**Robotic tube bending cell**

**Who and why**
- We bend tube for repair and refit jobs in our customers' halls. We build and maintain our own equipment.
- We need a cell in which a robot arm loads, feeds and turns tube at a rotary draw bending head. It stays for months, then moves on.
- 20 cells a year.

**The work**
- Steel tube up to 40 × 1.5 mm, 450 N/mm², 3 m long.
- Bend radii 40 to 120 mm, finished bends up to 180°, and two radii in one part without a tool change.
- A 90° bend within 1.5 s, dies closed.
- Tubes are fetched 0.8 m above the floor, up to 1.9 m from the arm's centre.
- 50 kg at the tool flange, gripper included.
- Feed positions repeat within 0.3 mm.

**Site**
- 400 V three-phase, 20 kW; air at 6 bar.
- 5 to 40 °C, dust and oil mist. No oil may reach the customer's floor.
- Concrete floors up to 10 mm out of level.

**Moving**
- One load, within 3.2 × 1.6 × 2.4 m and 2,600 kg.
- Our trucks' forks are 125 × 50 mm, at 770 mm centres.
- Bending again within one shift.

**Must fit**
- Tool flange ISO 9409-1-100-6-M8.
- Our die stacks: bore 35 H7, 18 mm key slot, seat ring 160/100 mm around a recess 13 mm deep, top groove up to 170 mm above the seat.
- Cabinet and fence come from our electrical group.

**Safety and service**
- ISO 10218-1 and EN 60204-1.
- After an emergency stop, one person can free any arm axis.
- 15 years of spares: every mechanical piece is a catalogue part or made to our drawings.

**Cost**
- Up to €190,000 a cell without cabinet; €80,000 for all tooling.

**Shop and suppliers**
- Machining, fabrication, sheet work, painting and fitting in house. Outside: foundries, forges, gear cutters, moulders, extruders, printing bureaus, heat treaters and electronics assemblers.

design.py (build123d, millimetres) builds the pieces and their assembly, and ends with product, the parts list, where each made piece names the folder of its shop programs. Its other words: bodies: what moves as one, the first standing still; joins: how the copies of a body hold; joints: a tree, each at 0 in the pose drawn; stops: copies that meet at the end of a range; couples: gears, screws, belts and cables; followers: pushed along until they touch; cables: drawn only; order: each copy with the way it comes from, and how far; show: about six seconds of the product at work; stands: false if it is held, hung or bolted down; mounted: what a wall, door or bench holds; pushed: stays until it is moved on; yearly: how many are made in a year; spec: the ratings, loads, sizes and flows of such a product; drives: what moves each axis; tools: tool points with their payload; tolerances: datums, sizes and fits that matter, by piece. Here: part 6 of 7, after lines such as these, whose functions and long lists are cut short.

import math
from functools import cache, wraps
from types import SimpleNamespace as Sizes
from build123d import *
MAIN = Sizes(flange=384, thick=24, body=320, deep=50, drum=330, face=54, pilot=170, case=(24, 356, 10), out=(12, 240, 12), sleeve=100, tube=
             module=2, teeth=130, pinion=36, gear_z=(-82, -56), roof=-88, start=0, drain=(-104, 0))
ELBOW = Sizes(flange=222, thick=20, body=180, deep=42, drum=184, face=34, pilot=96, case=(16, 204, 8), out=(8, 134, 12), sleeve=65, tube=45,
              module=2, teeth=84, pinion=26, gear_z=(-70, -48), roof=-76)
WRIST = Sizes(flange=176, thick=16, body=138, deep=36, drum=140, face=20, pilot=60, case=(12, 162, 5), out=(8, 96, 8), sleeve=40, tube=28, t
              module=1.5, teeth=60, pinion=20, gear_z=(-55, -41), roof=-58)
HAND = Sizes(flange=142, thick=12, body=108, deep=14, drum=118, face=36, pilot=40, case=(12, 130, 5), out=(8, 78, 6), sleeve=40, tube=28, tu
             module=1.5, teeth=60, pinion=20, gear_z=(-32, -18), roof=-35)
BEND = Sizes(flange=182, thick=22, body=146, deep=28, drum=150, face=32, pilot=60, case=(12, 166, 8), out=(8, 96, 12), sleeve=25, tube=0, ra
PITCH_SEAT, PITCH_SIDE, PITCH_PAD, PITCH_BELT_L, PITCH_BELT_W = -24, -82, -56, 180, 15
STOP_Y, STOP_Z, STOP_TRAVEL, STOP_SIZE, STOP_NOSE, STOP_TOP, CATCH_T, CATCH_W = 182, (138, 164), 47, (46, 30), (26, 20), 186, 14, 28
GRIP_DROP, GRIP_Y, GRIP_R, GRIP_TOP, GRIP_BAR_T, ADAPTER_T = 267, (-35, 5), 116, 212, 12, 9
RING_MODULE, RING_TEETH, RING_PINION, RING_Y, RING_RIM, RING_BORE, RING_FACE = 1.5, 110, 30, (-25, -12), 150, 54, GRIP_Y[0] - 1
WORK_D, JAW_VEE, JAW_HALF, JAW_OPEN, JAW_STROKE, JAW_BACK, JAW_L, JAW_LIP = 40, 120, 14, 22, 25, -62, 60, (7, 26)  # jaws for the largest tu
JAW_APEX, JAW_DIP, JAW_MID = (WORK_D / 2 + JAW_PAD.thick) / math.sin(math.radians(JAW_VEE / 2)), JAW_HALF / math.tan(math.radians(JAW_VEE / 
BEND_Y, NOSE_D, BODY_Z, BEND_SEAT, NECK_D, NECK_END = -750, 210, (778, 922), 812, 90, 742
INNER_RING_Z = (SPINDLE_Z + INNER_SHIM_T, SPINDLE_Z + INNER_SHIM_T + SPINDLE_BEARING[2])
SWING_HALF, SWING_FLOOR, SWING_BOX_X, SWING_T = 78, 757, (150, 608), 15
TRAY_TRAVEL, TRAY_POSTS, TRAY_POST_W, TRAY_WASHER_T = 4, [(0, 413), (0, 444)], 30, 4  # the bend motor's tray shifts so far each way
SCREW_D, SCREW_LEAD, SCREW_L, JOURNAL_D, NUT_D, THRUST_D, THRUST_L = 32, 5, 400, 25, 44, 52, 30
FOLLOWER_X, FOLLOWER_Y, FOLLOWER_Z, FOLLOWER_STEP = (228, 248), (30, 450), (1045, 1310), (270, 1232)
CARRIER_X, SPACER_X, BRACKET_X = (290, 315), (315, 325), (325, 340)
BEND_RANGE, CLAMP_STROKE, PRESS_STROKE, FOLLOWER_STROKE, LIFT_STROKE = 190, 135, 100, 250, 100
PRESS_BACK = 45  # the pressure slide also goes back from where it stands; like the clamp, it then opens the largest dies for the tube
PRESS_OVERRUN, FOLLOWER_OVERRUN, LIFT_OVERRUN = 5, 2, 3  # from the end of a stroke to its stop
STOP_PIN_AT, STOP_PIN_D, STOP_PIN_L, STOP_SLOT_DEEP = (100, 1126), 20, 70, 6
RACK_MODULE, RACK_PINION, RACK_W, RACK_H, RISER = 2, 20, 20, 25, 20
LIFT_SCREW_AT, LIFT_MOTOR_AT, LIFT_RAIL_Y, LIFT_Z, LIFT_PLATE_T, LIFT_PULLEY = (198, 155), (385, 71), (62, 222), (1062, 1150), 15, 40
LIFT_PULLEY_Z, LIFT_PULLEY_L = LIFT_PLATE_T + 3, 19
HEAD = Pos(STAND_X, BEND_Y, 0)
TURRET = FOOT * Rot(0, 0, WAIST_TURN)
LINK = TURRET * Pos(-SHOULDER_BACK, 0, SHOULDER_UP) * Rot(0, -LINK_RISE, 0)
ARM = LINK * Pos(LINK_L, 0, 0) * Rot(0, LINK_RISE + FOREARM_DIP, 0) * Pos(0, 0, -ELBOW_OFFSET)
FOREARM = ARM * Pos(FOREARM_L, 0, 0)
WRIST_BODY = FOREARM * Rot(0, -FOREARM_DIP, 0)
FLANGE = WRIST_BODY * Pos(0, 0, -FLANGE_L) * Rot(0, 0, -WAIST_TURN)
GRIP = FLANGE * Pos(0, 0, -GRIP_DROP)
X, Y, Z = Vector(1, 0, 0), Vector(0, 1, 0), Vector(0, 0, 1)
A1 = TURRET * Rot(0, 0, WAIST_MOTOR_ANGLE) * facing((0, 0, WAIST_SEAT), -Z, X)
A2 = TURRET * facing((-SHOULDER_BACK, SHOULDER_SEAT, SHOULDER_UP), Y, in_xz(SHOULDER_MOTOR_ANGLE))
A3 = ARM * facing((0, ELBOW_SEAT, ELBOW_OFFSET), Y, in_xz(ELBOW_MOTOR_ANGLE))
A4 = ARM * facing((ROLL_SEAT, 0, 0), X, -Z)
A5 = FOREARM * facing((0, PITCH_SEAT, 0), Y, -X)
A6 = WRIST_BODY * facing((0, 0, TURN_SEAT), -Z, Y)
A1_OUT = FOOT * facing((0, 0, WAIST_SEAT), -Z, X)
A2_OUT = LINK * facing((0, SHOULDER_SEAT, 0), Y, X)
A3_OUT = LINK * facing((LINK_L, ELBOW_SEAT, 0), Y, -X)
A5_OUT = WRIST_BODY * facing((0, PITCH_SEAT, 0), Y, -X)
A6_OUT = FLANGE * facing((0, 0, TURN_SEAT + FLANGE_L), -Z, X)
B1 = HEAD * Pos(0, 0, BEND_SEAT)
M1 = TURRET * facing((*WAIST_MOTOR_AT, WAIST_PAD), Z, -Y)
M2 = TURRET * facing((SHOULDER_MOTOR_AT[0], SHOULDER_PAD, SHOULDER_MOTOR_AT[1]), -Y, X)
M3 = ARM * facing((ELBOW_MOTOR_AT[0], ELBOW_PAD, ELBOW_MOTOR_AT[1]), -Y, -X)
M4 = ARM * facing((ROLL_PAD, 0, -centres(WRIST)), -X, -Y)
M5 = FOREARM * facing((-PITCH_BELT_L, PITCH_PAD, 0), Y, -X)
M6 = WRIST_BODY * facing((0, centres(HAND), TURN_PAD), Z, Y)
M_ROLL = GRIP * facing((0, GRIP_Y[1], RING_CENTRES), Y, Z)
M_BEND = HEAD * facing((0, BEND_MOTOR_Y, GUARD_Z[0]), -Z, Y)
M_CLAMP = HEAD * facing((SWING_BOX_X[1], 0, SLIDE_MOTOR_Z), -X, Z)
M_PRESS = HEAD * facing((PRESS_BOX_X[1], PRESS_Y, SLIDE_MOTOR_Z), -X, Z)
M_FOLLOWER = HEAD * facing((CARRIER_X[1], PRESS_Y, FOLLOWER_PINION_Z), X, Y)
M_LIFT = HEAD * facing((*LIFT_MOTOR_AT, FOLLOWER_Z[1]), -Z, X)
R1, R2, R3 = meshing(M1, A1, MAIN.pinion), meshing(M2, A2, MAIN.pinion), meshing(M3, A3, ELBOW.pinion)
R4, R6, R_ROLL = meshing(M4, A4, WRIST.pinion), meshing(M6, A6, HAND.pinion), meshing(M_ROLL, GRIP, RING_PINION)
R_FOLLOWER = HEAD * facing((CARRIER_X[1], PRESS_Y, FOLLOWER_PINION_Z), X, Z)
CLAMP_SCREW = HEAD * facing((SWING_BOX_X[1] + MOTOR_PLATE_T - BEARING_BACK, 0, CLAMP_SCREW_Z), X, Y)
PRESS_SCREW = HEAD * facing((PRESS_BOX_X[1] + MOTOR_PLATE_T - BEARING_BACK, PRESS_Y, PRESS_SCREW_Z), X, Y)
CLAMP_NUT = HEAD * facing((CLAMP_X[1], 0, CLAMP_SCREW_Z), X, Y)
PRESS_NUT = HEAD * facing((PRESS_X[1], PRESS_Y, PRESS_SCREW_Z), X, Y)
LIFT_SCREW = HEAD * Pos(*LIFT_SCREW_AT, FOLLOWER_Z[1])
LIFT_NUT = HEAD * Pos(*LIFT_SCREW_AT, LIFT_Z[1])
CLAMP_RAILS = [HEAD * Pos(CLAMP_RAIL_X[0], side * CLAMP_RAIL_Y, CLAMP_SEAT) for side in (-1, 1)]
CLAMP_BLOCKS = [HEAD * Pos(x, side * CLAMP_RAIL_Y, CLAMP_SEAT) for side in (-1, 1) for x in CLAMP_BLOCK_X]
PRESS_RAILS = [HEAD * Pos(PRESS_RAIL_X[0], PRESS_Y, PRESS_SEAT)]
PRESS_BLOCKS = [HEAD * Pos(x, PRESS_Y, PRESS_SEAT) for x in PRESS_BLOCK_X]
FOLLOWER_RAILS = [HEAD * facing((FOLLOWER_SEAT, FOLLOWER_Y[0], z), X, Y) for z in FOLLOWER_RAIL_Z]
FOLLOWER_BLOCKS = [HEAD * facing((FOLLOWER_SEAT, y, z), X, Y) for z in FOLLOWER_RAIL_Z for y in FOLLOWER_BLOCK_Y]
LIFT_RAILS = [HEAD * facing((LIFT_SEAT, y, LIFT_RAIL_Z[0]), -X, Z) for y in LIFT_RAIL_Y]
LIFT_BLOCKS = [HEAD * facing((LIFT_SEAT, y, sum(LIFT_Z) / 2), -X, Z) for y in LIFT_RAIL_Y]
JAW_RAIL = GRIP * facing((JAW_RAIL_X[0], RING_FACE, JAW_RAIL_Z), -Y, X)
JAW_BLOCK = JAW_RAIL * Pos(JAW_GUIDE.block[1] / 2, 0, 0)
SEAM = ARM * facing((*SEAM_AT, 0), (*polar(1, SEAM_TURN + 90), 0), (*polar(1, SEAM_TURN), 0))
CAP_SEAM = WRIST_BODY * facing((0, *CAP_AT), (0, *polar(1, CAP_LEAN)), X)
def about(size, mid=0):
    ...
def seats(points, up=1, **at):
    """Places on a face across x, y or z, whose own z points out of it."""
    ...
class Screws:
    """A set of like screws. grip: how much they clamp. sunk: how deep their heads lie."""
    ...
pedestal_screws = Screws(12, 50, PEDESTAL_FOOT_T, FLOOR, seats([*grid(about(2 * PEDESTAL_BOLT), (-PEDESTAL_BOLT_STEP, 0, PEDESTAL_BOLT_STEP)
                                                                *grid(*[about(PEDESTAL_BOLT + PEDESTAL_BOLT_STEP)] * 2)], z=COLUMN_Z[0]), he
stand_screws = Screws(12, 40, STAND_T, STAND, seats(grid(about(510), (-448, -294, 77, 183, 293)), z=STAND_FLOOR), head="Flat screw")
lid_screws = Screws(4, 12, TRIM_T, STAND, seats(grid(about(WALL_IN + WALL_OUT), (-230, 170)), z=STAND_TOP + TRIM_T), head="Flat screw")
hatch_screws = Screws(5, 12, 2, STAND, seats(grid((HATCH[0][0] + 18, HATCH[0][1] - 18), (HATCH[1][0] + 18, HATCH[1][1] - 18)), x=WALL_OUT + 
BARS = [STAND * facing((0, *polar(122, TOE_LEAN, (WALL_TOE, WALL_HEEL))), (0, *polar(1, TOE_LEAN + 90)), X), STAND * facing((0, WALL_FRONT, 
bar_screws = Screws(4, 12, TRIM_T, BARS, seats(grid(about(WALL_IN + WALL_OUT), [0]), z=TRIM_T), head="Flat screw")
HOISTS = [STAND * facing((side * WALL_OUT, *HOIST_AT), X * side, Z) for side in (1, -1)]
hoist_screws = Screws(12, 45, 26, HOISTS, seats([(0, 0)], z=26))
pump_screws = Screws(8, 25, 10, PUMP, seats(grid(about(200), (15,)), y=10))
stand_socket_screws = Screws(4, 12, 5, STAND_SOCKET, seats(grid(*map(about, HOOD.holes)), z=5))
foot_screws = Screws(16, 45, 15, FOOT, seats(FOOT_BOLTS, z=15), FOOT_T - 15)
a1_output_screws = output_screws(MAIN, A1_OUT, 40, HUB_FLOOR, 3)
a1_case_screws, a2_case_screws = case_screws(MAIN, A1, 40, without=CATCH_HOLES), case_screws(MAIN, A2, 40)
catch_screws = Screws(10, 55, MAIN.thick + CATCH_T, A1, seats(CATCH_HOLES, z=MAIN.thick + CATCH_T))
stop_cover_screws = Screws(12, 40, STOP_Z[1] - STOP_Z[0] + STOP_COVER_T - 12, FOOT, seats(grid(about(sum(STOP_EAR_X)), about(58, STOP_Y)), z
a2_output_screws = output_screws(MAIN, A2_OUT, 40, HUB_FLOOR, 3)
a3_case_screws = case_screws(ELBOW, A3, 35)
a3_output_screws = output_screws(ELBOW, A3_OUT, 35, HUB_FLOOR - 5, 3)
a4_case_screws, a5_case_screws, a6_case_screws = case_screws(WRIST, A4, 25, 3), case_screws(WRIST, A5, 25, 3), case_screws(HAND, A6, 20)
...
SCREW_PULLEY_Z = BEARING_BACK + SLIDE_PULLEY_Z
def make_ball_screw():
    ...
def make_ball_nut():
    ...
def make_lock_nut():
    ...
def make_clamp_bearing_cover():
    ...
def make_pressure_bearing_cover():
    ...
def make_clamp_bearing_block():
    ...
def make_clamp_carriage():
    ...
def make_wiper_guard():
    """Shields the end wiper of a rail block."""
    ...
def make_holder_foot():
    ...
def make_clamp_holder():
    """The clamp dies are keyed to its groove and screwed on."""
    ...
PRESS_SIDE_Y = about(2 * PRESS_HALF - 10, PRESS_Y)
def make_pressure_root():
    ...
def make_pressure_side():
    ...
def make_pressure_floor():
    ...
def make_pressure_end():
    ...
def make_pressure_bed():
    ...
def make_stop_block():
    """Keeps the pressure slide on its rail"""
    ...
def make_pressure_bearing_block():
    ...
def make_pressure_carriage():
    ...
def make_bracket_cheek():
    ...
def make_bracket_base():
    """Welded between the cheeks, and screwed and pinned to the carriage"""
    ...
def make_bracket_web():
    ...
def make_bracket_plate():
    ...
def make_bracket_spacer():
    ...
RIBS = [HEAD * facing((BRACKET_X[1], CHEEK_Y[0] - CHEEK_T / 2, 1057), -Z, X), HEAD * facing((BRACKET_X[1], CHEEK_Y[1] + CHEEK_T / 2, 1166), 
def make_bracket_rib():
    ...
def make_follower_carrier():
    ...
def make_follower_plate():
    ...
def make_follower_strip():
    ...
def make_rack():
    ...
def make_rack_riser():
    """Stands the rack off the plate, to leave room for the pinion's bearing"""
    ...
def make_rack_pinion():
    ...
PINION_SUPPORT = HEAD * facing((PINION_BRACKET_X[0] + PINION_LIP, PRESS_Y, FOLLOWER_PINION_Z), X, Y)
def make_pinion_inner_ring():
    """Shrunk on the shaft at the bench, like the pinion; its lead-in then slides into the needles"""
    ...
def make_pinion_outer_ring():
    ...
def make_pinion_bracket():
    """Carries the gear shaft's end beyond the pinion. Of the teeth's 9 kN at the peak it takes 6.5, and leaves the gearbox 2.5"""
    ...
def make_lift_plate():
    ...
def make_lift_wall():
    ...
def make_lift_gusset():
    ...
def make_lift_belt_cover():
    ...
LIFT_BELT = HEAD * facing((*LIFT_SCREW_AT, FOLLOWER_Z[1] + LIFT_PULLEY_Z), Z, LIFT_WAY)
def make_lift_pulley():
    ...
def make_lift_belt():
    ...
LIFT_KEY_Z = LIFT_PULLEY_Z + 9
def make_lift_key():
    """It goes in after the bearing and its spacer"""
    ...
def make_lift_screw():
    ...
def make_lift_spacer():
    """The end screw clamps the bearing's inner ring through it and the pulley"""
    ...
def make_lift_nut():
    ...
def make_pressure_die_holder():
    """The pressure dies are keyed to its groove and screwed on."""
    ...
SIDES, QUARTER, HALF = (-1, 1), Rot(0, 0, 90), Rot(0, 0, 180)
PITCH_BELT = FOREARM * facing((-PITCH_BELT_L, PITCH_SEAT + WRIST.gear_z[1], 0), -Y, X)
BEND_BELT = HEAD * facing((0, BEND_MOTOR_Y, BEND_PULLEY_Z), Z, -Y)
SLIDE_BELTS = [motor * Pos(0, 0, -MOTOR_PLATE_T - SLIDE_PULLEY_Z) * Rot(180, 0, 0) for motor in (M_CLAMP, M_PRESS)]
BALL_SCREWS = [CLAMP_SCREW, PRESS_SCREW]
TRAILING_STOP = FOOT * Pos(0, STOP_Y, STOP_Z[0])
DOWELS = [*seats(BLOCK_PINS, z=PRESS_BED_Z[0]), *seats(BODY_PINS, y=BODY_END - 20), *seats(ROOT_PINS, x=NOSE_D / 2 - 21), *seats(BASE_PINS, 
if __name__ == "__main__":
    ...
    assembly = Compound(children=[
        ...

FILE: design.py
        HOSE_CLAMP * make_hose_clamp(),  # Hose clamp-1
        ARM * make_roll_housing(),  # Roll housing-1
        FOREARM * make_forearm(),  # Forearm-1
        M5 * make_pitch_motor_plate(),  # Pitch motor plate-1
        FOREARM * make_pitch_cover(),  # Pitch cover-1
        WRIST_BODY * make_wrist_housing(),  # Wrist housing-1
        CAP_SEAM * make_wrist_cap(),  # Wrist cap-1
        A6_OUT * make_tool_flange(),  # Tool flange-1
        BOX_SEAM * make_box_gasket(),  # Box gasket-1
        BOARD_BOX_SEAM * make_board_box_gasket(),  # Board box gasket-1
        TURRET * make_panel_gasket(),  # Panel gasket-1
        LINK * make_shoulder_gasket(),  # Shoulder gasket-1
        LINK * make_elbow_gasket(),  # Elbow gasket-1
        FOREARM * make_pitch_gasket(),  # Pitch gasket-1
        CAP_SEAM * make_cap_gasket(),  # Cap gasket-1
        *[place * make_oil_plug() for place in (WAIST_PLUG, ELBOW_PLUG, ROLL_PLUG, *SHOULDER_PLUGS, ELBOW_DRAIN, WAIST_DRAIN)],  # Oil plug
        *[place * make_main_case() for place in (A1, A2)],  # Main case
        *[place * make_main_output() for place in (A1_OUT, A2_OUT)],  # Main output
        *[place * make_main_input() for place in (A1, A2)],  # Main input
        *[place * make_main_gear() for place in (A1, A2)],  # Main gear
        *[place * Pos(0, 0, MAIN.roof - 8) * make_main_seal() for place in (A1, A2)],  # Main seal
        *[place * make_main_motor() for place in (M1, M2)],  # Main motor
        *[place * make_main_rotor() for place in (R1, R2)],  # Main rotor
        *[place * make_main_brake() for place in (M1, M2)],  # Main brake
        *[place * make_main_encoder() for place in (M1, M2)],  # Main encoder
        R1 * make_waist_pinion(),  # Waist pinion-1
        R2 * make_shoulder_pinion(),  # Shoulder pinion-1
        A3 * make_elbow_case(),  # Elbow case-1
        A3_OUT * make_elbow_output(),  # Elbow output-1
        A3 * make_elbow_input(),  # Elbow input-1
        A3 * make_elbow_gear(),  # Elbow gear-1
        A3 * Pos(0, 0, ELBOW.roof - 8) * make_elbow_seal(),  # Elbow seal-1
        M3 * make_elbow_motor(),  # Elbow motor-1
        R3 * make_elbow_rotor(),  # Elbow rotor-1
        M3 * make_elbow_brake(),  # Elbow brake-1
        M3 * make_elbow_encoder(),  # Elbow encoder-1
        R3 * make_elbow_pinion(),  # Elbow pinion-1
        *[place * make_wrist_case() for place in (A4, A5)],  # Wrist case
        *[place * make_wrist_output() for place in (A4, A5_OUT)],  # Wrist output
        A4 * make_wrist_input(),  # Wrist input-1
        A5 * make_pitch_input(),  # Pitch input-1
        A5 * Pos(0, 0, WRIST.gear_z[0] - CIRCLIP_T) * make_circlip(),  # Circlip-1
        *[place * make_wrist_gear() for place in (A4, A6 * Pos(0, 0, HAND.gear_z[0] - WRIST.gear_z[0]))],  # Wrist gear
        *[place * make_wrist_motor() for place in (M4, M5)],  # Wrist motor
        *[place * make_wrist_rotor() for place in (R4, M5 * HALF)],  # Wrist rotor
        *[place * make_wrist_brake() for place in (M4, M5)],  # Wrist brake
        *[place * make_wrist_encoder() for place in (M4, M5)],  # Wrist encoder
        R4 * make_roll_pinion(),  # Roll pinion-1
        PITCH_BELT * make_pitch_drive_pulley(),  # Pitch drive pulley-1
        PITCH_BELT * Pos(PITCH_BELT_L, 0, 0) * HALF * make_pitch_pulley(),  # Pitch pulley-1
        PITCH_BELT * make_pitch_belt(),  # Pitch belt-1
        A6 * make_hand_case(),  # Hand case-1
        A6_OUT * make_hand_output(),  # Hand output-1
        A6 * make_hand_input(),  # Hand input-1
        M6 * make_hand_motor(),  # Hand motor-1
        R6 * make_hand_rotor(),  # Hand rotor-1
        M6 * make_hand_brake(),  # Hand brake-1
        M6 * make_hand_encoder(),  # Hand encoder-1
        R6 * make_hand_pinion(),  # Hand pinion-1

        *[place * Pos(0, 0, -8) * make_flange_pin() for place in (FLANGE * Pos(*FLANGE_PIN), *[GRIP * Pos(*at, GRIP_TOP) for at in GRIP_PINS], *[HEAD * place for place in seats(PINION_PINS, x=CARRIER_X[0])])],  # Flange pin
        GRIP * make_gripper_adapter(),  # Gripper adapter-1
        GRIP * make_slip_ring(),  # Slip ring-1
        GRIP * make_gripper_bar(),  # Gripper bar-1
        GRIP * make_gripper_body(),  # Gripper body-1
        RING * make_gripper_ring(),  # Gripper ring-1
        *[place * make_cam_roller() for place in ROLLERS],  # Cam roller
        M_ROLL * make_gripper_motor(),  # Gripper motor-1
        R_ROLL * make_gripper_rotor(),  # Gripper rotor-1
        *[place * make_gripper_plug() for place in ROLL_PLUGS],  # Gripper plug
        R_ROLL * make_ring_pinion(),  # Ring pinion-1
        GRIP * make_fixed_jaw(),  # Fixed jaw-1
        GRIP * make_moving_jaw(),  # Moving jaw-1
        JAW_RAIL * make_jaw_rail(),  # Jaw rail-1
        JAW_BLOCK * make_jaw_block(),  # Jaw block-1
        GRIP * make_cylinder_bracket(),  # Cylinder bracket-1
        *[place * make_jaw_pad() for place in JAW_PADS],  # Jaw pad
        GRIP * make_jaw_cylinder(),  # Jaw cylinder-1
        GRIP * make_jaw_piston(),  # Jaw piston-1
        GRIP * make_jaw_valve(),  # Jaw valve-1
        GRIP * make_hose_flag(),  # Hose flag-1

        HEAD * make_head_body(),  # Head body-1
        HEAD * make_head_neck(),  # Head neck-1
        B1 * make_bend_case(),  # Bend case-1
        B1 * make_bend_output(),  # Bend output-1
        B1 * make_bend_input(),  # Bend input-1
        HEAD * Pos(0, 0, INNER_RING_Z[0]) * make_spindle_inner_ring(),  # Spindle inner ring-1
        HEAD * Pos(0, 0, INNER_RING_Z[0]) * make_spindle_outer_ring(),  # Spindle outer ring-1
        HEAD * make_spindle_cover(),  # Spindle cover-1
        HEAD * make_outer_shim(),  # Outer shim-1
        HEAD * make_inner_shim(),  # Inner shim-1
        HEAD * Pos(0, 0, NECK_END) * make_neck_inner_ring(),  # Neck inner ring-1
        HEAD * Pos(0, 0, NECK_END) * make_neck_outer_ring(),  # Neck outer ring-1
        HEAD * Pos(0, 0, SWING_FLOOR) * make_eye_bush(),  # Eye bush-1

        HEAD * make_belt_guard(),  # Belt guard-1
        HEAD * make_guard_lid(),  # Guard lid-1
        HEAD * make_motor_tray(),  # Motor tray-1
        HEAD * make_tension_lug(),  # Tension lug-1
        *[place * Pos(0, 0, -TRAY_WASHER_T) * make_washer_m10() for place in tray_screws.places],  # Washer M10
        HEAD * make_chain_trough(),  # Chain trough-1
        HEAD * make_chain_drum(),  # Chain drum-1
        *[place * make_chain_end() for place in CHAIN_ENDS],  # Chain end
        HEAD * Pos(*SWING_CABLE_HOLE, SWING_FLOOR) * make_floor_grommet(),  # Floor grommet-1
        *[place * make_cable_clip() for place in CLIPS],  # Cable clip
        *[place * make_head_motor() for place in (M_BEND, M_CLAMP, M_PRESS)],  # Head motor
        *[place * make_head_rotor() for place in (M_BEND * HALF, M_CLAMP, M_PRESS)],  # Head rotor
        *[place * make_small_pulley() for place in (BEND_BELT, *SLIDE_BELTS)],  # Small pulley
        *[place * make_large_pulley() for place in (HEAD * Pos(0, 0, BEND_PULLEY_Z), *[screw * Pos(0, 0, SCREW_PULLEY_Z) for screw in BALL_SCREWS])],  # Large pulley
        BEND_BELT * make_bend_belt(),  # Bend belt-1
        SLIDE_BELTS[0] * make_clamp_belt(),  # Clamp belt-1
        SLIDE_BELTS[1] * make_pressure_belt(),  # Pressure belt-1
        HEAD * make_swing_bed(),  # Swing bed-1
        HEAD * make_swing_hub(),  # Swing hub-1
        HEAD * make_hub_cover(),  # Hub cover-1
        HEAD * make_die_key(),  # Die key-1
        HEAD * make_tool_post(),  # Tool post-1
        HEAD * Pos(0, 0, POST_NUT_Z) * make_post_nut(),  # Post nut-1
        *[HEAD * Pos(0, y - SIDE_Y[0], 0) * make_swing_side() for y in SIDE_Y],  # Swing side
        HEAD * make_swing_floor(),  # Swing floor-1
        HEAD * make_swing_end(),  # Swing end-1
        *[place * make_motor_plate() for place in (M_CLAMP, M_PRESS)],  # Motor plate
        M_CLAMP * make_clamp_belt_cover(),  # Clamp belt cover-1
        M_PRESS * make_pressure_belt_cover(),  # Pressure belt cover-1
        *[place * make_clamp_rail() for place in CLAMP_RAILS],  # Clamp rail
        *[place * make_clamp_block() for place in CLAMP_BLOCKS],  # Clamp block
        *[place * make_ball_screw() for place in BALL_SCREWS],  # Ball screw
        *[place * make_ball_nut() for place in (CLAMP_NUT, PRESS_NUT)],  # Ball nut
        *[place * make_thrust_inner_ring() for place in BALL_SCREWS],  # Thrust inner ring
        *[place * make_thrust_outer_ring() for place in BALL_SCREWS],  # Thrust outer ring
        *[place * Pos(0, 0, THRUST_L) * make_lock_nut() for place in BALL_SCREWS],  # Lock nut
        HEAD * make_clamp_bearing_block(),  # Clamp bearing block-1
        CLAMP_SCREW * make_clamp_bearing_cover(),  # Clamp bearing cover-1
        HEAD * make_clamp_carriage(),  # Clamp carriage-1
        *[place * make_wiper_guard() for place in GUARD_PLATES],  # Wiper guard
        HEAD * make_holder_foot(),  # Holder foot-1
        HEAD * make_clamp_holder(),  # Clamp holder-1
        HEAD * make_pressure_root(),  # Pressure root-1
        *[HEAD * Pos(0, y - PRESS_SIDE_Y[0], 0) * make_pressure_side() for y in PRESS_SIDE_Y],  # Pressure side
        HEAD * make_pressure_floor(),  # Pressure floor-1
        HEAD * make_pressure_end(),  # Pressure end-1
        HEAD * make_pressure_bed(),  # Pressure bed-1
        PRESS_RAILS[0] * make_pressure_rail(),  # Pressure rail-1
        *[place * make_pressure_block() for place in PRESS_BLOCKS],  # Pressure block
        HEAD * make_pressure_bearing_block(),  # Pressure bearing block-1
        PRESS_SCREW * make_pressure_bearing_cover(),  # Pressure bearing cover-1
        *[HEAD * place * make_block_pin() for place in DOWELS],  # Block pin
        HEAD * make_stop_block(),  # Stop block-1
        PRESS_BUFFER * make_stop_buffer(),  # Stop buffer-1
        HEAD * make_pressure_carriage(),  # Pressure carriage-1
        *[HEAD * Pos(0, y - CHEEK_Y[0], 0) * make_bracket_cheek() for y in CHEEK_Y],  # Bracket cheek
        HEAD * make_bracket_base(),  # Bracket base-1
        HEAD * make_bracket_web(),  # Bracket web-1
        HEAD * make_bracket_plate(),  # Bracket plate-1
        *[place * make_bracket_rib() for place in RIBS],  # Bracket rib
        HEAD * make_bracket_spacer(),  # Bracket spacer-1
        HEAD * make_follower_carrier(),  # Follower carrier-1
        HEAD * seats([STOP_PIN_AT], x=FOLLOWER_X[1] - STOP_SLOT_DEEP + 1)[0] * make_stop_pin(),  # Stop pin-1
        M_FOLLOWER * make_follower_motor(),  # Follower motor-1
        R_FOLLOWER * make_follower_rotor(),  # Follower rotor-1
        R_FOLLOWER * make_rack_pinion(),  # Rack pinion-1
        RACK * make_rack(),  # Rack-1
        HEAD * make_rack_riser(),  # Rack riser-1
        HEAD * make_pinion_bracket(),  # Pinion bracket-1
        PINION_SUPPORT * make_pinion_inner_ring(),  # Pinion inner ring-1
        PINION_SUPPORT * make_pinion_outer_ring(),  # Pinion outer ring-1
        *[place * make_follower_rail() for place in FOLLOWER_RAILS],  # Follower rail
        *[place * make_follower_block() for place in FOLLOWER_BLOCKS],  # Follower block
        HEAD * make_follower_plate(),  # Follower plate-1
        HEAD * make_follower_strip(),  # Follower strip-1
        HEAD * make_lift_plate(),  # Lift plate-1
        HEAD * make_lift_wall(),  # Lift wall-1
        HEAD * make_lift_gusset(),  # Lift gusset-1
        M_LIFT * make_lift_motor(),  # Lift motor-1
        M_LIFT * make_lift_rotor(),  # Lift rotor-1
        *[HEAD * Pos(*at, FOLLOWER_Z[1] + LIFT_PULLEY_Z) * make_lift_pulley() for at in (LIFT_SCREW_AT, LIFT_MOTOR_AT)],  # Lift pulley
        LIFT_BELT * make_lift_belt(),  # Lift belt-1
        HEAD * make_lift_belt_cover(),  # Lift belt cover-1
        LIFT_SCREW * make_lift_screw(),  # Lift screw-1
        LIFT_SCREW * Pos(0, 0, LIFT_PULLEY_Z + LIFT_PULLEY_L) * make_end_washer(),  # End washer-1
        LIFT_NUT * make_lift_nut(),  # Lift nut-1
        LIFT_SCREW * make_lift_spacer(),  # Lift spacer-1
        LIFT_SCREW * Pos(0, 0, LIFT_KEY_Z) * make_lift_key(),  # Lift key-1
        LIFT_THRUST * make_lift_inner_ring(),  # Lift inner ring-1
        LIFT_THRUST * make_lift_outer_ring(),  # Lift outer ring-1
        *[place * make_lift_rail() for place in LIFT_RAILS],  # Lift rail
        *[place * make_lift_block() for place in LIFT_BLOCKS],  # Lift block
        HEAD * make_pressure_die_holder(),  # Pressure die holder-1

        *screws("Button screw M5x12"),  # Button screw M5x12
        *screws("Flat screw M3x8"),  # Flat screw M3x8
        *screws("Flat screw M4x12"),  # Flat screw M4x12
        *screws("Flat screw M4x40"),  # Flat screw M4x40
        *screws("Flat screw M5x30"),  # Flat screw M5x30
        *screws("Flat screw M6x20"),  # Flat screw M6x20
        *screws("Flat screw M6x25"),  # Flat screw M6x25
        *screws("Flat screw M6x55"),  # Flat screw M6x55
        *screws("Flat screw M8x20"),  # Flat screw M8x20
        *screws("Flat screw M8x25"),  # Flat screw M8x25
        *screws("Flat screw M10x45"),  # Flat screw M10x45
        *screws("Flat screw M12x40"),  # Flat screw M12x40
        *screws("Flat screw M12x45"),  # Flat screw M12x45
        *screws("Flat screw M12x50"),  # Flat screw M12x50
        *screws("Screw M3x6"),  # Screw M3x6
        *screws("Screw M3x12"),  # Screw M3x12
        *screws("Screw M4x10"),  # Screw M4x10
        *screws("Screw M4x12"),  # Screw M4x12
        *screws("Screw M4x16"),  # Screw M4x16
        *screws("Screw M4x25"),  # Screw M4x25
        *screws("Screw M5x10"),  # Screw M5x10
        *screws("Screw M5x16"),  # Screw M5x16
        *screws("Screw M5x20"),  # Screw M5x20
        *screws("Screw M5x25"),  # Screw M5x25
        *screws("Screw M5x40"),  # Screw M5x40
        *screws("Screw M6x10"),  # Screw M6x10
        *screws("Screw M6x12"),  # Screw M6x12
        *screws("Screw M6x16"),  # Screw M6x16
        *screws("Screw M6x20"),  # Screw M6x20
        *screws("Screw M6x25"),  # Screw M6x25
        *screws("Screw M6x35"),  # Screw M6x35
        *screws("Screw M6x70"),  # Screw M6x70
        *screws("Screw M8x10"),  # Screw M8x10
        *screws("Screw M8x20"),  # Screw M8x20
        *screws("Screw M8x25"),  # Screw M8x25
        *screws("Screw M8x30"),  # Screw M8x30
        *screws("Screw M8x35"),  # Screw M8x35
        *screws("Screw M8x40"),  # Screw M8x40
        *screws("Screw M8x60"),  # Screw M8x60
        *screws("Screw M8x65"),  # Screw M8x65
        *screws("Screw M8x80"),  # Screw M8x80
        *screws("Screw M8x100"),  # Screw M8x100
        *screws("Screw M10x25"),  # Screw M10x25
        *screws("Screw M10x30"),  # Screw M10x30
        *screws("Screw M10x40"),  # Screw M10x40
        *screws("Screw M10x45"),  # Screw M10x45
        *screws("Screw M10x55"),  # Screw M10x55
        *screws("Screw M10x65"),  # Screw M10x65
        *screws("Screw M10x80"),  # Screw M10x80
        *screws("Screw M10x120"),  # Screw M10x120
        *screws("Screw M12x35"),  # Screw M12x35
        *screws("Screw M12x40"),  # Screw M12x40
        *screws("Screw M12x45"),  # Screw M12x45
        *screws("Screw M12x65"),  # Screw M12x65
        *screws("Screw M12x150"),  # Screw M12x150
        *screws("Screw M16x45"),  # Screw M16x45
        *screws("Screw M16x55"),  # Screw M16x55
    ])


# ---------------------------------------------------------------- product
def copies(*things):
    """Copies' names: a piece's name is its first copy, (name, 2, 3) are those copies, a set of screws is all of them."""
    names = []
    for thing in things:
        if isinstance(thing, Screws):
            names += thing.names
        elif isinstance(thing, tuple):
            names += [f"{thing[0]}-{k}" for k in thing[1:]]
        else:
            names.append(thing if thing[0] == "@" else f"{thing}-1")
    return names


def every(name, count):
    return (name, *range(1, count + 1))


def second(*names):
    return [(name, 2) for name in names]


def numbers(vector):
    return [round(v, 5) for v in vector]


def z_of(place):
    return Plane(place).z_dir


def point(place, *at):
    return numbers((place * Pos(*at)).position)


def join(kind, *pairs):
    return [[first, other, kind] for one, others in pairs for first in copies(one) for other in copies(*others)]


def hinge(name, on, place, span=None, way=1):
    return {"name": name, "type": "hinge", "on": on, "moves": name, "at": numbers(place.position), "axis": numbers(z_of(place) * way), **({"range": list(span)} if span else {})}


def slide(name, on, place, way, span, **more):
    return {"name": name, "type": "slide", "on": on, "moves": name, "at": numbers(place.position), "axis": numbers(way), "range": list(span), **more}


def couple(follows, drive, ratio, *between, **more):
    return {"follows": follows, "drive": drive, **({"ratio": ratio} if ratio else {}), "between": copies(*between), **more}


def drive(joint, motor, number, rated, peak, speed):
    return {"joint": joint, "by": copies((f"{motor} motor", number), (f"{motor} rotor", number)), "rated": rated, "peak": peak, "speed": speed, "brake": True}


def put(way, travel, *things, **more):
    return {"put": copies(*things), "from": numbers(z_of(way) if isinstance(way, Location) else way), "travel": travel, **more}


def along(thing, *path):
    return {"put": copies(thing), "path": [numbers(move) for move in path]}


def first(*things):
    return {"put": copies(*things)}


def group(name, *steps):
    return {"group": name, "steps": [step for some in steps for step in (some if isinstance(some, list) else [some])]}


def tighten(*sets):
    return [put(each.places[0], each.length + each.sunk + 2, each) for each in sets]


def one_by_one(each):
    return [put(place, each.length + each.sunk + 2) | {"put": [name]} for name, place in zip(each.names, each.places)]


def motor_group(name, motor, number, place, *fitted, inside=True):
    """A motor with what is fitted to its flange and shaft."""
    parts = [(f"{motor} {part}", number) for part in ("motor", "rotor", "brake", "encoder")[:4 if inside else 2]]
    return group(name, first(*parts), *[step if isinstance(step, list) else put(-z_of(place), 70, step) for step in fitted])


def reducer_parts(name, number=1):
    return [(f"{name} {part}", number) for part in ("case", "output", "input")]


def geared(name, sized, number, wheel, place):
    return group(name, first(*reducer_parts(sized, number)), put(-z_of(place), 70, wheel))


BODIES = {
    "base": copies("Deck"),
    "waist": copies("Turret", "Turret panel", "Panel gasket", "Grommet", "Board box", "Board box gasket", "Position board", every("Standoff", 4), ("Oil plug", 1, 4, 5), "Waist catch", every("Shoulder buffer", 2), catch_screws,
                    *[every(f"Main {part}", 2) for part in ("case", "seal", "motor", "brake", "encoder")],
                    a1_case_screws, a2_case_screws, m1_screws, m2_screws, panel_screws, board_box_screws, position_board_screws),
    "waist stop": copies("Trailing stop"),
    "waist gear": copies("Main input", "Main gear"),
    "waist rotor": copies("Main rotor", "Waist pinion"),
    "shoulder": copies("Link arm", "Shoulder lid", "Elbow lid", "Shoulder gasket", "Elbow gasket", "Hose grommet", ("Main output", 2), "Elbow output", a2_output_screws, a3_output_screws, shoulder_lid_screws, elbow_lid_screws),
    "shoulder gear": copies(*second("Main input", "Main gear")),
    "shoulder rotor": copies(("Main rotor", 2), "Shoulder pinion"),
    "elbow": copies("Arm housing", "Arm gasket", "Arm cover", "Hose clamp", "Roll housing", ("Oil plug", 2, 3, 6), "Elbow case", "Elbow seal", "Elbow motor", "Elbow brake", "Elbow encoder", "Wrist case", "Wrist motor", "Wrist brake",
                    "Wrist encoder", a3_case_screws, a4_case_screws, m3_screws, m4_screws, roll_housing_screws, tie_point_screws, cover_screws, hose_clamp_screws),
    "elbow gear": copies("Elbow input", "Elbow gear"),
    "elbow rotor": copies("Elbow rotor", "Elbow pinion"),
    "roll": copies("Forearm", "Pitch motor plate", "Pitch cover", "Pitch gasket", "Pitch belt", "Wrist output", *second("Wrist case", "Wrist motor", "Wrist brake", "Wrist encoder"), a4_output_screws, a5_case_screws, m5_screws, pitch_plate_screws, pitch_cover_screws),
    "roll gear": copies("Wrist input", "Wrist gear"),
    "roll rotor": copies("Wrist rotor", "Roll pinion"),
    "pitch": copies("Wrist housing", "Wrist cap", "Cap gasket", ("Wrist output", 2), "Hand case", "Hand motor", "Hand brake", "Hand encoder", a5_output_screws, a6_case_screws, m6_screws, cap_screws),
    "pitch pulley": copies("Pitch input", "Pitch pulley", "Circlip"),
    "pitch rotor": copies(("Wrist rotor", 2), "Pitch drive pulley"),
    "flange": copies("Hand output", "Tool flange", every("Flange pin", 3), "Gripper adapter", "Slip ring", "Gripper bar", "Gripper body", every("Cam roller", len(ROLLERS)), "Gripper motor", every("Gripper plug", 2), "Jaw valve", "Hose flag",
                     a6_output_screws, adapter_screws, neck_screws, grip_screws, roller_screws, roll_motor_screws, valve_screws, flag_screws),
    "flange gear": copies("Hand input", ("Wrist gear", 2)),
    "flange rotor": copies("Hand rotor", "Hand pinion"),
    "tube roll": copies("Gripper ring", "Fixed jaw", ("Jaw pad", 1, 2), "Jaw cylinder", "Cylinder bracket", "Jaw rail", jaw_screws, cylinder_screws, jaw_bracket_screws, jaw_rail_screws),
    "tube roll rotor": copies("Gripper rotor", "Ring pinion"),
    "jaw": copies("Jaw piston", "Moving jaw", "Jaw block", ("Jaw pad", 3, 4), moving_jaw_screws),
    "bend": copies("Bend output", "Spindle inner ring", "Inner shim", "Chain drum", "Chain end", "Floor grommet", drum_screws, moving_end_screws,
                   "Swing bed", "Swing hub", "Hub cover", "Die key", "Tool post", "Post nut", every("Swing side", 2), "Swing floor", "Swing end", "Eye bush", "Motor plate", ("Head motor", 2), "Clamp belt", "Clamp belt cover",
                   every("Clamp rail", 2), "Clamp bearing block", "Clamp bearing cover", "Thrust outer ring", "Cable clip", swing_clip_screws, clamp_tie_screws, clamp_thrust_screws, hub_screws, spindle_screws,
                   key_screws, bed_screws, clamp_end_screws, clamp_rail_screws, clamp_motor_screws, clamp_plate_screws, clamp_cover_screws),
    "bend pulley": copies("Bend input", "Large pulley", "Neck inner ring"),
    "bend rotor": copies("Head rotor", "Small pulley"),
    "clamp": copies("Clamp carriage", every("Wiper guard", 2), guard_plate_screws, "Holder foot", "Clamp holder", every("Clamp block", 4), "Ball nut", clamp_block_screws, clamp_nut_screws, holder_screws, holder_foot_screws, holder_toe_screws),
    "clamp screw": copies("Ball screw", "Thrust inner ring", "Lock nut", ("Large pulley", 2)),
    "clamp rotor": copies(*second("Head rotor", "Small pulley")),
    "pressure": copies("Pressure carriage", every("Pressure block", 2), ("Ball nut", 2), every("Bracket cheek", 2), "Bracket base", "Bracket web", "Bracket plate", every("Bracket rib", 2), "Bracket spacer", "Follower carrier", "Follower motor",
                       "Pinion bracket", "Pinion outer ring", ("Flange pin", 4, 5), pinion_bracket_screws,
                       every("Follower block", 4), "Stop pin", ("Block pin", 7, 8), ("Cable clip", 2), press_clip_screws, *press_block_screws, press_nut_screws, base_screws, bracket_screws, follower_block_screws, follower_motor_screws),
    "pressure screw": copies(*second("Ball screw", "Thrust inner ring", "Lock nut"), ("Large pulley", 3)),
    "pressure rotor": copies(("Head rotor", 3), ("Small pulley", 3)),
    "follower": copies("Follower plate", "Follower strip", every("Follower rail", 2), "Rack", "Rack riser", "Lift plate", "Lift wall", "Lift gusset", "Lift motor", "Lift belt", "Lift belt cover", "Lift outer ring", every("Lift rail", 2),
                       follower_rail_screws, rack_screws, strip_screws, lift_rail_screws, lift_stop_screws, lift_bearing_screws, lift_wall_screws, lift_motor_screws, lift_cover_screws),
    "follower rotor": copies("Follower rotor", "Rack pinion", "Pinion inner ring"),
    "lift": copies("Pressure die holder", every("Lift block", 2), "Lift nut", lift_block_screws, lift_nut_screws),
    "lift screw": copies("Lift screw", "Lift inner ring", "Lift spacer", "Lift key", "Lift pulley", "End washer", lift_end_screws),
    "lift rotor": copies("Lift rotor", ("Lift pulley", 2)),
}

TUBES = [every("Fork tube", 2), every("End tube", 2), every("Outer tube", 4), every("Middle tube", 2)]
WALLS = ["Right wall", "Left wall"]
JOINS = [
    *join("weld", ("Deck", ["Pedestal pad", "Stand pad", *TUBES]), *[(("Outer tube", k), [("Tube cap", k), ("Fork tube", (k + 1) // 2), ("End tube", (k + 1) // 2)]) for k in (1, 2, 3, 4)], (every("Middle tube", 2), [every("Fork tube", 2)]),
          (every("Pedestal shell", 2), ["Pedestal foot", "Pedestal top"]), ("Pedestal shell", [("Pedestal shell", 2)]),
          ("Stand foot", [*WALLS, every("Stand gusset", 2), "Stand back"]), ("Stand back", WALLS), ("Stand front", WALLS), *[(wall, [("Stand gusset", k + 1)]) for k, wall in enumerate(WALLS)],
          (every("Swing side", 2), ["Swing floor", "Swing end"]), ("Swing floor", ["Swing end"]),
          (every("Pressure side", 2), ["Pressure root", "Pressure floor", "Pressure end", "Pressure bed"]), ("Pressure root", ["Pressure bed"]), ("Pressure end", ["Pressure floor", "Pressure bed"]),
          (every("Bracket cheek", 2), ["Bracket base", "Bracket web", "Bracket plate"]), *[(("Bracket rib", k), ["Bracket plate", ("Bracket cheek", k)]) for k in (1, 2)],
          ("Lift gusset", ["Lift wall", "Lift plate"]), ("Lift wall", ["Lift plate"])),
    *join("snap", ("Circlip", ["Pitch input"])),
    *join("glue", ("Brake keypad", ["Connector box"]), (every("Crush slug", 2), ["Stop cover"]), (("Jaw pad", 1, 2), ["Fixed jaw"]), (("Jaw pad", 3, 4), ["Moving jaw"])),
    *join("press", *[((f"{size} gear", k), [(f"{size} input", k)]) for size, k in (("Main", 1), ("Main", 2), ("Elbow", 1), ("Wrist", 1))], (("Wrist gear", 2), ["Hand input"]),
          ("Waist pinion", ["Main rotor"]), ("Shoulder pinion", [("Main rotor", 2)]), ("Elbow pinion", ["Elbow rotor"]), ("Roll pinion", ["Wrist rotor"]), ("Hand pinion", ["Hand rotor"]), ("Ring pinion", ["Gripper rotor"]),
          ("Rack pinion", ["Follower rotor"]), ("Pitch drive pulley", [("Wrist rotor", 2)]), ("Pitch pulley", ["Pitch input"]), *[(("Small pulley", k), [("Head rotor", k)]) for k in (1, 2, 3)],
          ("Large pulley", ["Bend input"]), *[(("Large pulley", k + 1), [("Ball screw", k)]) for k in (1, 2)], ("Lift pulley", ["Lift screw"]), (("Lift pulley", 2), ["Lift rotor"]),
          ("Grommet", ["Turret panel"]), (every("Main seal", 2), ["Turret"]), ("Elbow seal", ["Arm housing"]), (every("Foot pin", 2), ["Pedestal top"]), ("Flange pin", ["Tool flange"]), (("Flange pin", 2, 3), ["Gripper body"]), ("Stop pin", ["Follower carrier"]),
          *[(("Block pin", 2 * k - 1, 2 * k), [host]) for k, host in enumerate(("Pressure bed", "Stand front", "Head body", "Pressure carriage"), 1)], ("Eye bush", ["Swing floor"]),
          ("Spindle inner ring", ["Swing hub"]), ("Spindle outer ring", ["Head body"]), ("Neck inner ring", ["Bend input"]), ("Neck outer ring", ["Head neck"]), ("Lift inner ring", ["Lift screw"]),
          *[(("Thrust inner ring", k), [("Ball screw", k)]) for k in (1, 2)], ("Pinion inner ring", ["Follower rotor"]), ("Pinion outer ring", ["Pinion bracket"]), (("Flange pin", 4, 5), ["Follower carrier"])),
]


def geared_axis(name, carrier, sized, number, g, reducer_at, motor_at, wheel, small):
    """The centre gear and the rotor of a joint, and how they follow it."""
    return ([hinge(f"{name} gear", carrier, reducer_at), hinge(f"{name} rotor", carrier, motor_at, way=-1)],
            [couple(f"{name} gear", name, -g.ratio, (f"{sized} input", number), (f"{sized} output", number), unit=True), couple(f"{name} rotor", f"{name} gear", -g.teeth / g.pinion, small, wheel)])

GEARED = [geared_axis("waist", "waist", "Main", 1, MAIN, A1, M1, "Main gear", "Waist pinion"), geared_axis("shoulder", "waist", "Main", 2, MAIN, A2, M2, ("Main gear", 2), "Shoulder pinion"),
          geared_axis("elbow", "elbow", "Elbow", 1, ELBOW, A3, M3, "Elbow gear", "Elbow pinion"), geared_axis("roll", "elbow", "Wrist", 1, WRIST, A4, M4, "Wrist gear", "Roll pinion"),
          geared_axis("flange", "pitch", "Hand", 1, HAND, A6, M6, ("Wrist gear", 2), "Hand pinion")]
# Waist and shoulder meet their stops just past their ranges; only the controller ends the elbow's
# The gripper, where it stands, is in the pressure slide's way, and the clamp is in the follower's until the swing arm turns.
# The controller's ranges, which the joints count from the pose as drawn: A1 +-185, A2 -175 to 60, A3 -120 to 165, A4 +-180, A5 +-125, A6 +-350.
JOINTS = [
    hinge("waist", "base", A1, (-85, 285), -1), hinge("shoulder", "waist", A2, (-28, 207), -1), hinge("elbow", "shoulder", A3, (-212, 72.7)),
    hinge("roll", "elbow", A4, (-180, 180)), hinge("pitch", "roll", A5, (-200.7, 49.3)), hinge("flange", "pitch", A6, (-350, 350)),
    slide("waist stop", "base", TRAILING_STOP, X, about(2 * STOP_TRAVEL)),
    *[joint for joints, _ in GEARED for joint in joints], hinge("pitch pulley", "roll", A5), hinge("pitch rotor", "roll", M5),
    hinge("tube roll", "flange", RING, (-90, 90)), hinge("tube roll rotor", "flange", M_ROLL, way=-1), slide("jaw", "tube roll", GRIP * Pos(JAW_BACK, JAW_MID, 0), X, (0, JAW_STROKE)),
    hinge("bend", "base", B1, (0, BEND_RANGE), -1), hinge("bend pulley", "base", B1), hinge("bend rotor", "base", M_BEND, way=-1),
    slide("clamp", "bend", CLAMP_NUT, X, (0, CLAMP_STROKE)), hinge("clamp screw", "bend", CLAMP_SCREW), hinge("clamp rotor", "bend", M_CLAMP, way=-1),
    slide("pressure", "base", PRESS_NUT, X, (-PRESS_STROKE - PRESS_OVERRUN, PRESS_BACK), after={"waist": 40}), hinge("pressure screw", "base", PRESS_SCREW), hinge("pressure rotor", "base", M_PRESS, way=-1),
    slide("follower", "pressure", RACK, Y, (-FOLLOWER_STROKE - FOLLOWER_OVERRUN, FOLLOWER_OVERRUN), after={"bend": 90}), hinge("follower rotor", "pressure", M_FOLLOWER),
    slide("lift", "follower", LIFT_NUT, Z, (-LIFT_OVERRUN, LIFT_STROKE + LIFT_OVERRUN)), hinge("lift screw", "follower", LIFT_SCREW), hinge("lift rotor", "follower", M_LIFT, way=-1),
]
RANGES = {joint["name"]: joint.get("range") for joint in JOINTS}
STOPS = [{"joint": joint, "at": RANGES[joint][end], "between": between} for joint, end, between in (
    *[("waist stop", end, copies("Trailing stop", ("Crush slug", end + 1))) for end in (0, 1)], ("pressure", 0, copies("Pressure block", "Stop buffer")), *[("follower", end, copies("Follower plate", "Stop pin")) for end in (0, 1)],
    *[("lift", end, [*copies("Pressure die holder"), screw]) for end, screw in enumerate(lift_stop_screws.names)])]
COUPLES = [
    *[each for _, couples in GEARED for each in couples],
    couple("pitch pulley", "pitch", -WRIST.ratio, "Pitch input", ("Wrist output", 2), unit=True), couple("pitch rotor", "pitch pulley", None, "Pitch drive pulley", "Pitch pulley", belt="Pitch belt-1"),
    couple("tube roll rotor", "tube roll", -RING_TEETH / RING_PINION, "Ring pinion", "Gripper ring"),
    couple("bend pulley", "bend", BEND.ratio, "Bend input", "Bend output", unit=True), couple("bend rotor", "bend pulley", None, "Small pulley", "Large pulley", belt="Bend belt-1"),
    *[each for k, name in enumerate(("clamp", "pressure"), 1) for each in (
        couple(f"{name} screw", name, -360 / SCREW_LEAD, ("Ball screw", k), ("Ball nut", k), unit=True),
        couple(f"{name} rotor", f"{name} screw", None, ("Small pulley", k + 1), ("Large pulley", k + 1), belt=f"{name.title()} belt-1"))],
    couple("follower rotor", "follower", -360 / (math.pi * RACK_MODULE * RACK_PINION), "Rack pinion", "Rack"),
    couple("lift screw", "lift", -360 / SCREW_LEAD, "Lift screw", "Lift nut", unit=True), couple("lift rotor", "lift screw", None, ("Lift pulley", 2), "Lift pulley", belt="Lift belt-1"),
]
DRIVES = [
    drive("waist", "Main", 1, 2600, 5400, 180), drive("shoulder", "Main", 2, 2600, 5400, 175), drive("elbow", "Elbow", 1, 1120, 2400, 175),
    drive("roll", "Wrist", 1, 235, 560, 250), drive("pitch", "Wrist", 2, 235, 560, 250), drive("flange", "Hand", 1, 110, 230, 360),
    drive("tube roll", "Gripper", 1, 40, 110, 180), {"joint": "jaw", "by": copies("Jaw cylinder", "Jaw piston"), "rated": 3000, "peak": 3000, "speed": 100},
    # The amplifiers hold the bend to its reducer's peak, and each die to 30 kN. The pressure die then tilts the spindle with 7 to 9 kN m, of the 19 that its bearing takes at rest.
    drive("bend", "Head", 1, 1000, 2500, 90), drive("clamp", "Head", 2, 15000, 30000, 100), drive("pressure", "Head", 3, 15000, 30000, 100),
    drive("follower", "Follower", 1, 3400, 8500, 200), drive("lift", "Lift", 1, 2000, 5000, 150),
]

UP, DOWN = Z, -Z
LAID = {"in_place": "wound"}  # an endless belt is laid over its pulleys while its motor is loose
ORDER = [
    group("base frame", first("Deck"), put(DOWN, 60, "Pedestal pad", "Stand pad"), *[put(DOWN, 100, tubes) for tubes in (*TUBES, every("Tube cap", 4))], put(UP, 150, every("Levelling screw", 10))),
    first(every("Floor plate", 10)), put(UP, 50, "@base frame"), put(UP, 150, every("Stud", 10)), put(UP, 50, every("Washer M24", 10), every("Washer M20", 10)), put(UP, 50, every("Nut M24", 10), every("Nut M20", 10)),
    group("pedestal", first("Pedestal foot"), put(UP, 50, "Pedestal shell"), put(UP, 700, ("Pedestal shell", 2)), put(UP, 50, "Pedestal top"), put(UP, 30, every("Foot pin", 2))),
    put(UP, 50, "@pedestal"), *tighten(pedestal_screws),
    group("stand", first("Stand foot"), put(UP, 50, *WALLS), put(UP, 800, every("Stand gusset", 2), "Stand back", "Stand front")),
    put(UP, 50, "@stand"), *tighten(stand_screws), put(-Y, 20, ("Toothed washer", 2)), put(-Y, 20, ("Earth lug", 2)), one_by_one(earth_screws)[1],

    put(-Y, 30, ("Block pin", 3, 4)), put(-Y, 50, "Head body"), along(body_screws, 80 * Y, 200 * UP), put(DOWN, 30, ("Cable clip", 3)), *tighten(head_clip_screws), put(DOWN, 80, "Tension lug"), *tighten(tension_lug_screws),
    group("bend reducer", first("Head neck"), put(DOWN, 30, "Neck inner ring", "Neck outer ring"), put(UP, 130, *reducer_parts("Bend"))), put(DOWN, 80, "@bend reducer"), along(bend_case_screws, 130 * DOWN, -300 * Y),
    put(UP, 90, "Inner shim"), put(UP, 80, "Spindle inner ring", "Spindle outer ring"), put(UP, 20, "Outer shim"), put(UP, 20, "Spindle cover"), *tighten(spindle_cover_screws),
    group("swing box", first("Swing floor"), put(UP, 180, every("Swing side", 2)), put(X, 30, "Swing end"), put(UP, 30, "Eye bush"), put(DOWN, 30, "Floor grommet", "Cable clip", "Chain drum", "Chain end"),
          tighten(swing_clip_screws, drum_screws, moving_end_screws)),
    group("spindle", first("Swing hub"), put(DOWN, 100, "Swing bed"), tighten(spindle_screws)),
    put(DOWN, 200, "@swing box"), put(UP, 90, "@spindle"), *tighten(hub_screws, bed_screws),
    put(UP, 20, "Hub cover"), put(UP, 20, "Die key"), *tighten(key_screws), put(UP, 120, "Tool post"), put(UP, 40, "Post nut"),
    group("trough", first("Chain trough"), put(UP, 30, ("Chain end", 2)), tighten(fixed_end_screws), put(DOWN, 10, ("Nut M4", 5, 6))),
    put(DOWN, 60, "@trough"), put(DOWN, 70, "Guard lid"), *tighten(guard_lid_screws), put(DOWN, 40, "Large pulley"),
    # The belt hangs out of the tray's open front, and is led onto the large pulley in plain view while the tray stands forward. Its tension is measured on the free runs before the guard goes on.
    motor_group("bend motor", "Head", 1, M_BEND, "Motor tray", tighten(bend_motor_screws), "Small pulley", [first("Bend belt") | LAID], inside=False),
    put(DOWN, 60, "@bend motor"), put(DOWN, 10, every("Washer M10", 2)), *tighten(tray_screws, jack_screws), put(DOWN, 60, "Belt guard"), *tighten(guard_screws),
    group("pressure box", first("Pressure floor"), put(-X, 30, "Pressure root"), put(UP, 160, every("Pressure side", 2)), put(X, 30, "Pressure end"), put(UP, 30, "Pressure bed")),
    put(X, 30, ("Block pin", 5, 6)), put(X, 40, "@pressure box"), *tighten(root_screws),
    put(UP, 40, every("Clamp rail", 2), "Pressure rail"), *tighten(clamp_rail_screws, press_rail_screws), put(UP, 20, "Stop block"), *tighten(stop_block_screws), put(X, 20, "Stop buffer"),
    group("bracket", first("Bracket plate"), put(X, 30, every("Bracket cheek", 2)), put(DOWN, 30, "Bracket base"), put(UP, 130, "Bracket web"), put(X, 80, every("Bracket rib", 2))),
    group("clamp holder", first("Holder foot"), put(UP, 20, "Clamp holder"), tighten(holder_screws)),
    # Each screw takes its cover, bearings and lock nut on the bench, where a spanner has room.
    *[group(f"{name} screw", first(("Ball screw", k), ("Ball nut", k)), put(X, 140, f"{name} bearing cover"), put(X, 90, ("Thrust inner ring", k), ("Thrust outer ring", k)), put(X, 60, ("Lock nut", k)))
      for k, name in enumerate(("Clamp", "Pressure"), 1)],
    group("clamp carriage", first("Clamp carriage"), put(DOWN, 40, every("Clamp block", 4)), tighten(clamp_block_screws), put(UP, 20, "@clamp holder"), tighten(holder_foot_screws, holder_toe_screws), put(X, 340, "@Clamp screw"), tighten(clamp_nut_screws),
          put(-Y, 20, every("Wiper guard", 2)), tighten(guard_plate_screws)),
    group("pressure carriage", first("Pressure carriage"), put(UP, 30, ("Block pin", 7, 8)), put(UP, 80, "@bracket"), tighten(base_screws), put(DOWN, 30, every("Pressure block", 2)), tighten(*press_block_screws),
          put(X, 260, "@Pressure screw"), tighten(press_nut_screws), put(Y, 30, ("Cable clip", 2)), tighten(press_clip_screws)),
    put(X, 560, "@clamp carriage"), put(X, 620, "@pressure carriage"),
    *[step for k, (name, end, motor, plate, cover) in enumerate((
        ("Clamp", tighten(clamp_tie_screws, clamp_end_screws, clamp_thrust_screws), clamp_motor_screws, clamp_plate_screws, clamp_cover_screws),
        ("Pressure", [put(DOWN, 50, ("Block pin", 1, 2)), *tighten(press_end_screws, press_thrust_screws)], press_motor_screws, press_plate_screws, press_cover_screws)), 1) for step in (
        put(X, 140, f"{name} bearing block"), *end, put(X, 40, ("Large pulley", k + 1)),
        motor_group(f"{name} motor", "Head", k + 1, M_CLAMP, ("Motor plate", k), tighten(motor), ("Small pulley", k + 1), inside=False), put(X, 340, f"@{name} motor"), *tighten(plate),
        first(f"{name} belt") | LAID, put(X, 70, f"{name} belt cover"), *tighten(cover))],
    motor_group("follower motor", "Follower", 1, M_FOLLOWER, "Rack pinion", "Pinion inner ring", inside=False),
    group("pinion bracket", first("Pinion bracket"), put(X, 50, "Pinion outer ring")),
    group("follower carrier", first("Follower carrier"), put(-X, 30, every("Follower block", 4), ("Flange pin", 4, 5)), put(-X, 30, "@pinion bracket"), tighten(follower_block_screws, pinion_bracket_screws)),
    group("lift bracket", first("Lift plate"), put(DOWN, 20, "Lift wall"), put(DOWN, 80, "Lift gusset"), put(DOWN, 20, "Lift inner ring", "Lift outer ring"), tighten(lift_bearing_screws)),
    group("die holder", first("Pressure die holder"), put(X, 40, every("Lift block", 2)), tighten(lift_block_screws), put(UP, 60, "Lift screw", "Lift nut"), tighten(lift_nut_screws)),
    group("follower", first("Follower plate"), put(X, 30, every("Follower rail", 2), "Rack riser"), put(X, 30, "Rack"), put(-X, 30, every("Lift rail", 2)), put(UP, 20, "Follower strip"), tighten(follower_rail_screws, rack_screws, lift_rail_screws, strip_screws),
          put(UP, 270, "@die holder"), tighten(lift_stop_screws), put(UP, 110, "@lift bracket"), tighten(lift_wall_screws), put(-Y, 330, "@follower carrier"), put(X, 80, "Stop pin")),
    put(-X, 30, "Bracket spacer"), put(-X, 30, "@follower"), *tighten(bracket_screws), along("@follower motor", 100 * X, 145 * UP), *tighten(follower_motor_screws),
    motor_group("lift motor", "Lift", 1, M_LIFT, inside=False), along("@lift motor", 41 * DOWN, -150 * Y), put(UP, 40, "Lift spacer"), put(X, 10, "Lift key"), put(UP, 30, every("Lift pulley", 2)),
    put(UP, 10, "End washer"), *tighten(lift_end_screws), first("Lift belt") | LAID, *tighten(lift_motor_screws), put(UP, 40, "Lift belt cover"), *tighten(lift_cover_screws),
    put(UP, 20, "Stand lid"), put(X, 20, "Stand hatch"), *tighten(lid_screws, hatch_screws),
    *[put(place, 20, (name, k)) for name, places in (("Crossbar", BARS), ("Hoist ring", HOISTS)) for k, place in enumerate(places, 1)], *one_by_one(bar_screws), *one_by_one(hoist_screws),
    put(Y, 30, "Pump", "Pump tank", "Pump lid"), put(Y, 30, "Stand socket"), *tighten(pump_screws, stand_socket_screws),

    geared("waist reducer", "Main", 1, "Main gear", A1),
    group("stop box", first("Stop cover"), put(DOWN, 30, every("Crush slug", 2))),
    group("foot", first("Foot"), put(UP, 80, "Trailing stop"), put(UP, 80, "@stop box"), tighten(stop_cover_screws), put(WAIST_DRAIN, 30, ("Oil plug", 7)), put(-Y, 20, every("Blanking cap", 2))),
    group("turret", first("Turret"), put(A1, 120, "Main seal"), put(A2, 120, ("Main seal", 2)), put(A1, 130, "@waist reducer"), put(A1, 30, "Waist catch"), tighten(a1_case_screws, catch_screws), put(A1, 60, "@foot"), tighten(a1_output_screws)),
    put(UP, 50, "@turret"), *one_by_one(foot_screws), put(A2, 40, every("Shoulder buffer", 2)), *[put(place, 30, ("Oil plug", k)) for k, place in enumerate(SHOULDER_PLUGS, 4)],
    put(Y, 20, ("Standoff", 5, 6, 7, 8)), put(Y, 20, "Brake board"), *tighten(brake_board_screws), put(Y, 20, "Toothed washer"), put(Y, 20, "Earth lug"), one_by_one(earth_screws)[0],
    group("connector box", first("Connector box"), put(KEYPAD, 30, "Motor connector"), tighten(socket_screws), put(KEYPAD, 30, "Data connector", "Air union", "Brake keypad"), put(-z_of(KEYPAD), 20, every("Nut M4", 4), ("Panel nut", 1, 3)),
          put(RELEASE_KEY, 40, "Release switch"), put(-z_of(RELEASE_KEY), 35, ("Panel nut", 2))),
    put(Y, 40, "Box gasket"), put(Y, 60, "@connector box"), *tighten(box_screws),
    motor_group("waist motor", "Main", 1, M1, "Waist pinion"), put(M1, 400, "@waist motor"), *tighten(m1_screws), put(WAIST_PLUG, 30, "Oil plug"),
    geared("shoulder reducer", "Main", 2, ("Main gear", 2), A2), put(A2, 250, "@shoulder reducer"), *tighten(a2_case_screws),
    put(M2, 20, "Panel gasket"), put(M2, 20, "Turret panel"), *tighten(panel_screws), put(M2, 10, "Grommet"), put(M2, 20, every("Standoff", 4)), put(M2, 20, "Position board"), *tighten(position_board_screws),
    put(M2, 40, "Board box gasket"), put(M2, 80, "Board box"), *tighten(board_box_screws),
    motor_group("shoulder motor", "Main", 2, M2, "Shoulder pinion"), put(M2, 160, "@shoulder motor"), *tighten(m2_screws),
    put(A2, 150, "Link arm"), *tighten(a2_output_screws),
    geared("elbow reducer", "Elbow", 1, "Elbow gear", A3), motor_group("elbow motor", "Elbow", 1, M3, "Elbow pinion"), motor_group("roll motor", "Wrist", 1, M4, "Roll pinion"),
    group("roll housing", first("Roll housing"), put(M4, 80, "@roll motor"), tighten(m4_screws, tie_point_screws), put(ROLL_PLUG, 30, ("Oil plug", 3))),
    group("arm housing", first("Arm housing"), put(A3, 100, "Elbow seal"), put(A3, 120, "@elbow reducer"), tighten(a3_case_screws), put(M3, 240, "@elbow motor"), tighten(m3_screws),
          put(A4, 140, "@roll housing"), tighten(roll_housing_screws), put(ELBOW_PLUG, 30, ("Oil plug", 2)), put(ELBOW_DRAIN, 30, ("Oil plug", 6)), put(HOSE_CLAMP, 30, "Hose clamp"), one_by_one(hose_clamp_screws)),
    put(M3, 100, "@arm housing"), *tighten(a3_output_screws), put(A2, 20, "Shoulder gasket", "Elbow gasket"), put(A2, 20, "Shoulder lid", "Elbow lid"), *tighten(shoulder_lid_screws, elbow_lid_screws), put(A2, 10, "Hose grommet"),
    put(SEAM, 200, "Arm gasket"), put(SEAM, 200, "Arm cover"), *tighten(cover_screws),
    group("forearm", first("Forearm"), put(M4, 30, *reducer_parts("Wrist")), tighten(a4_output_screws), put(M4, 40, "Wrist gear")),
    put(A4, 80, "@forearm"), *one_by_one(a4_case_screws),
    put(A5, 140, *second("Wrist case", "Wrist output"), "Pitch input"), *tighten(a5_case_screws),
    geared("hand reducer", "Hand", 1, ("Wrist gear", 2), A6), motor_group("hand motor", "Hand", 1, M6, "Hand pinion"),
    group("wrist", first("Wrist housing"), put(A6, 60, "@hand reducer"), tighten(a6_case_screws), put(M6, 220, "@hand motor"), tighten(m6_screws), put(CAP_SEAM, 120, "Cap gasket"), put(CAP_SEAM, 120, "Wrist cap"), tighten(cap_screws)),
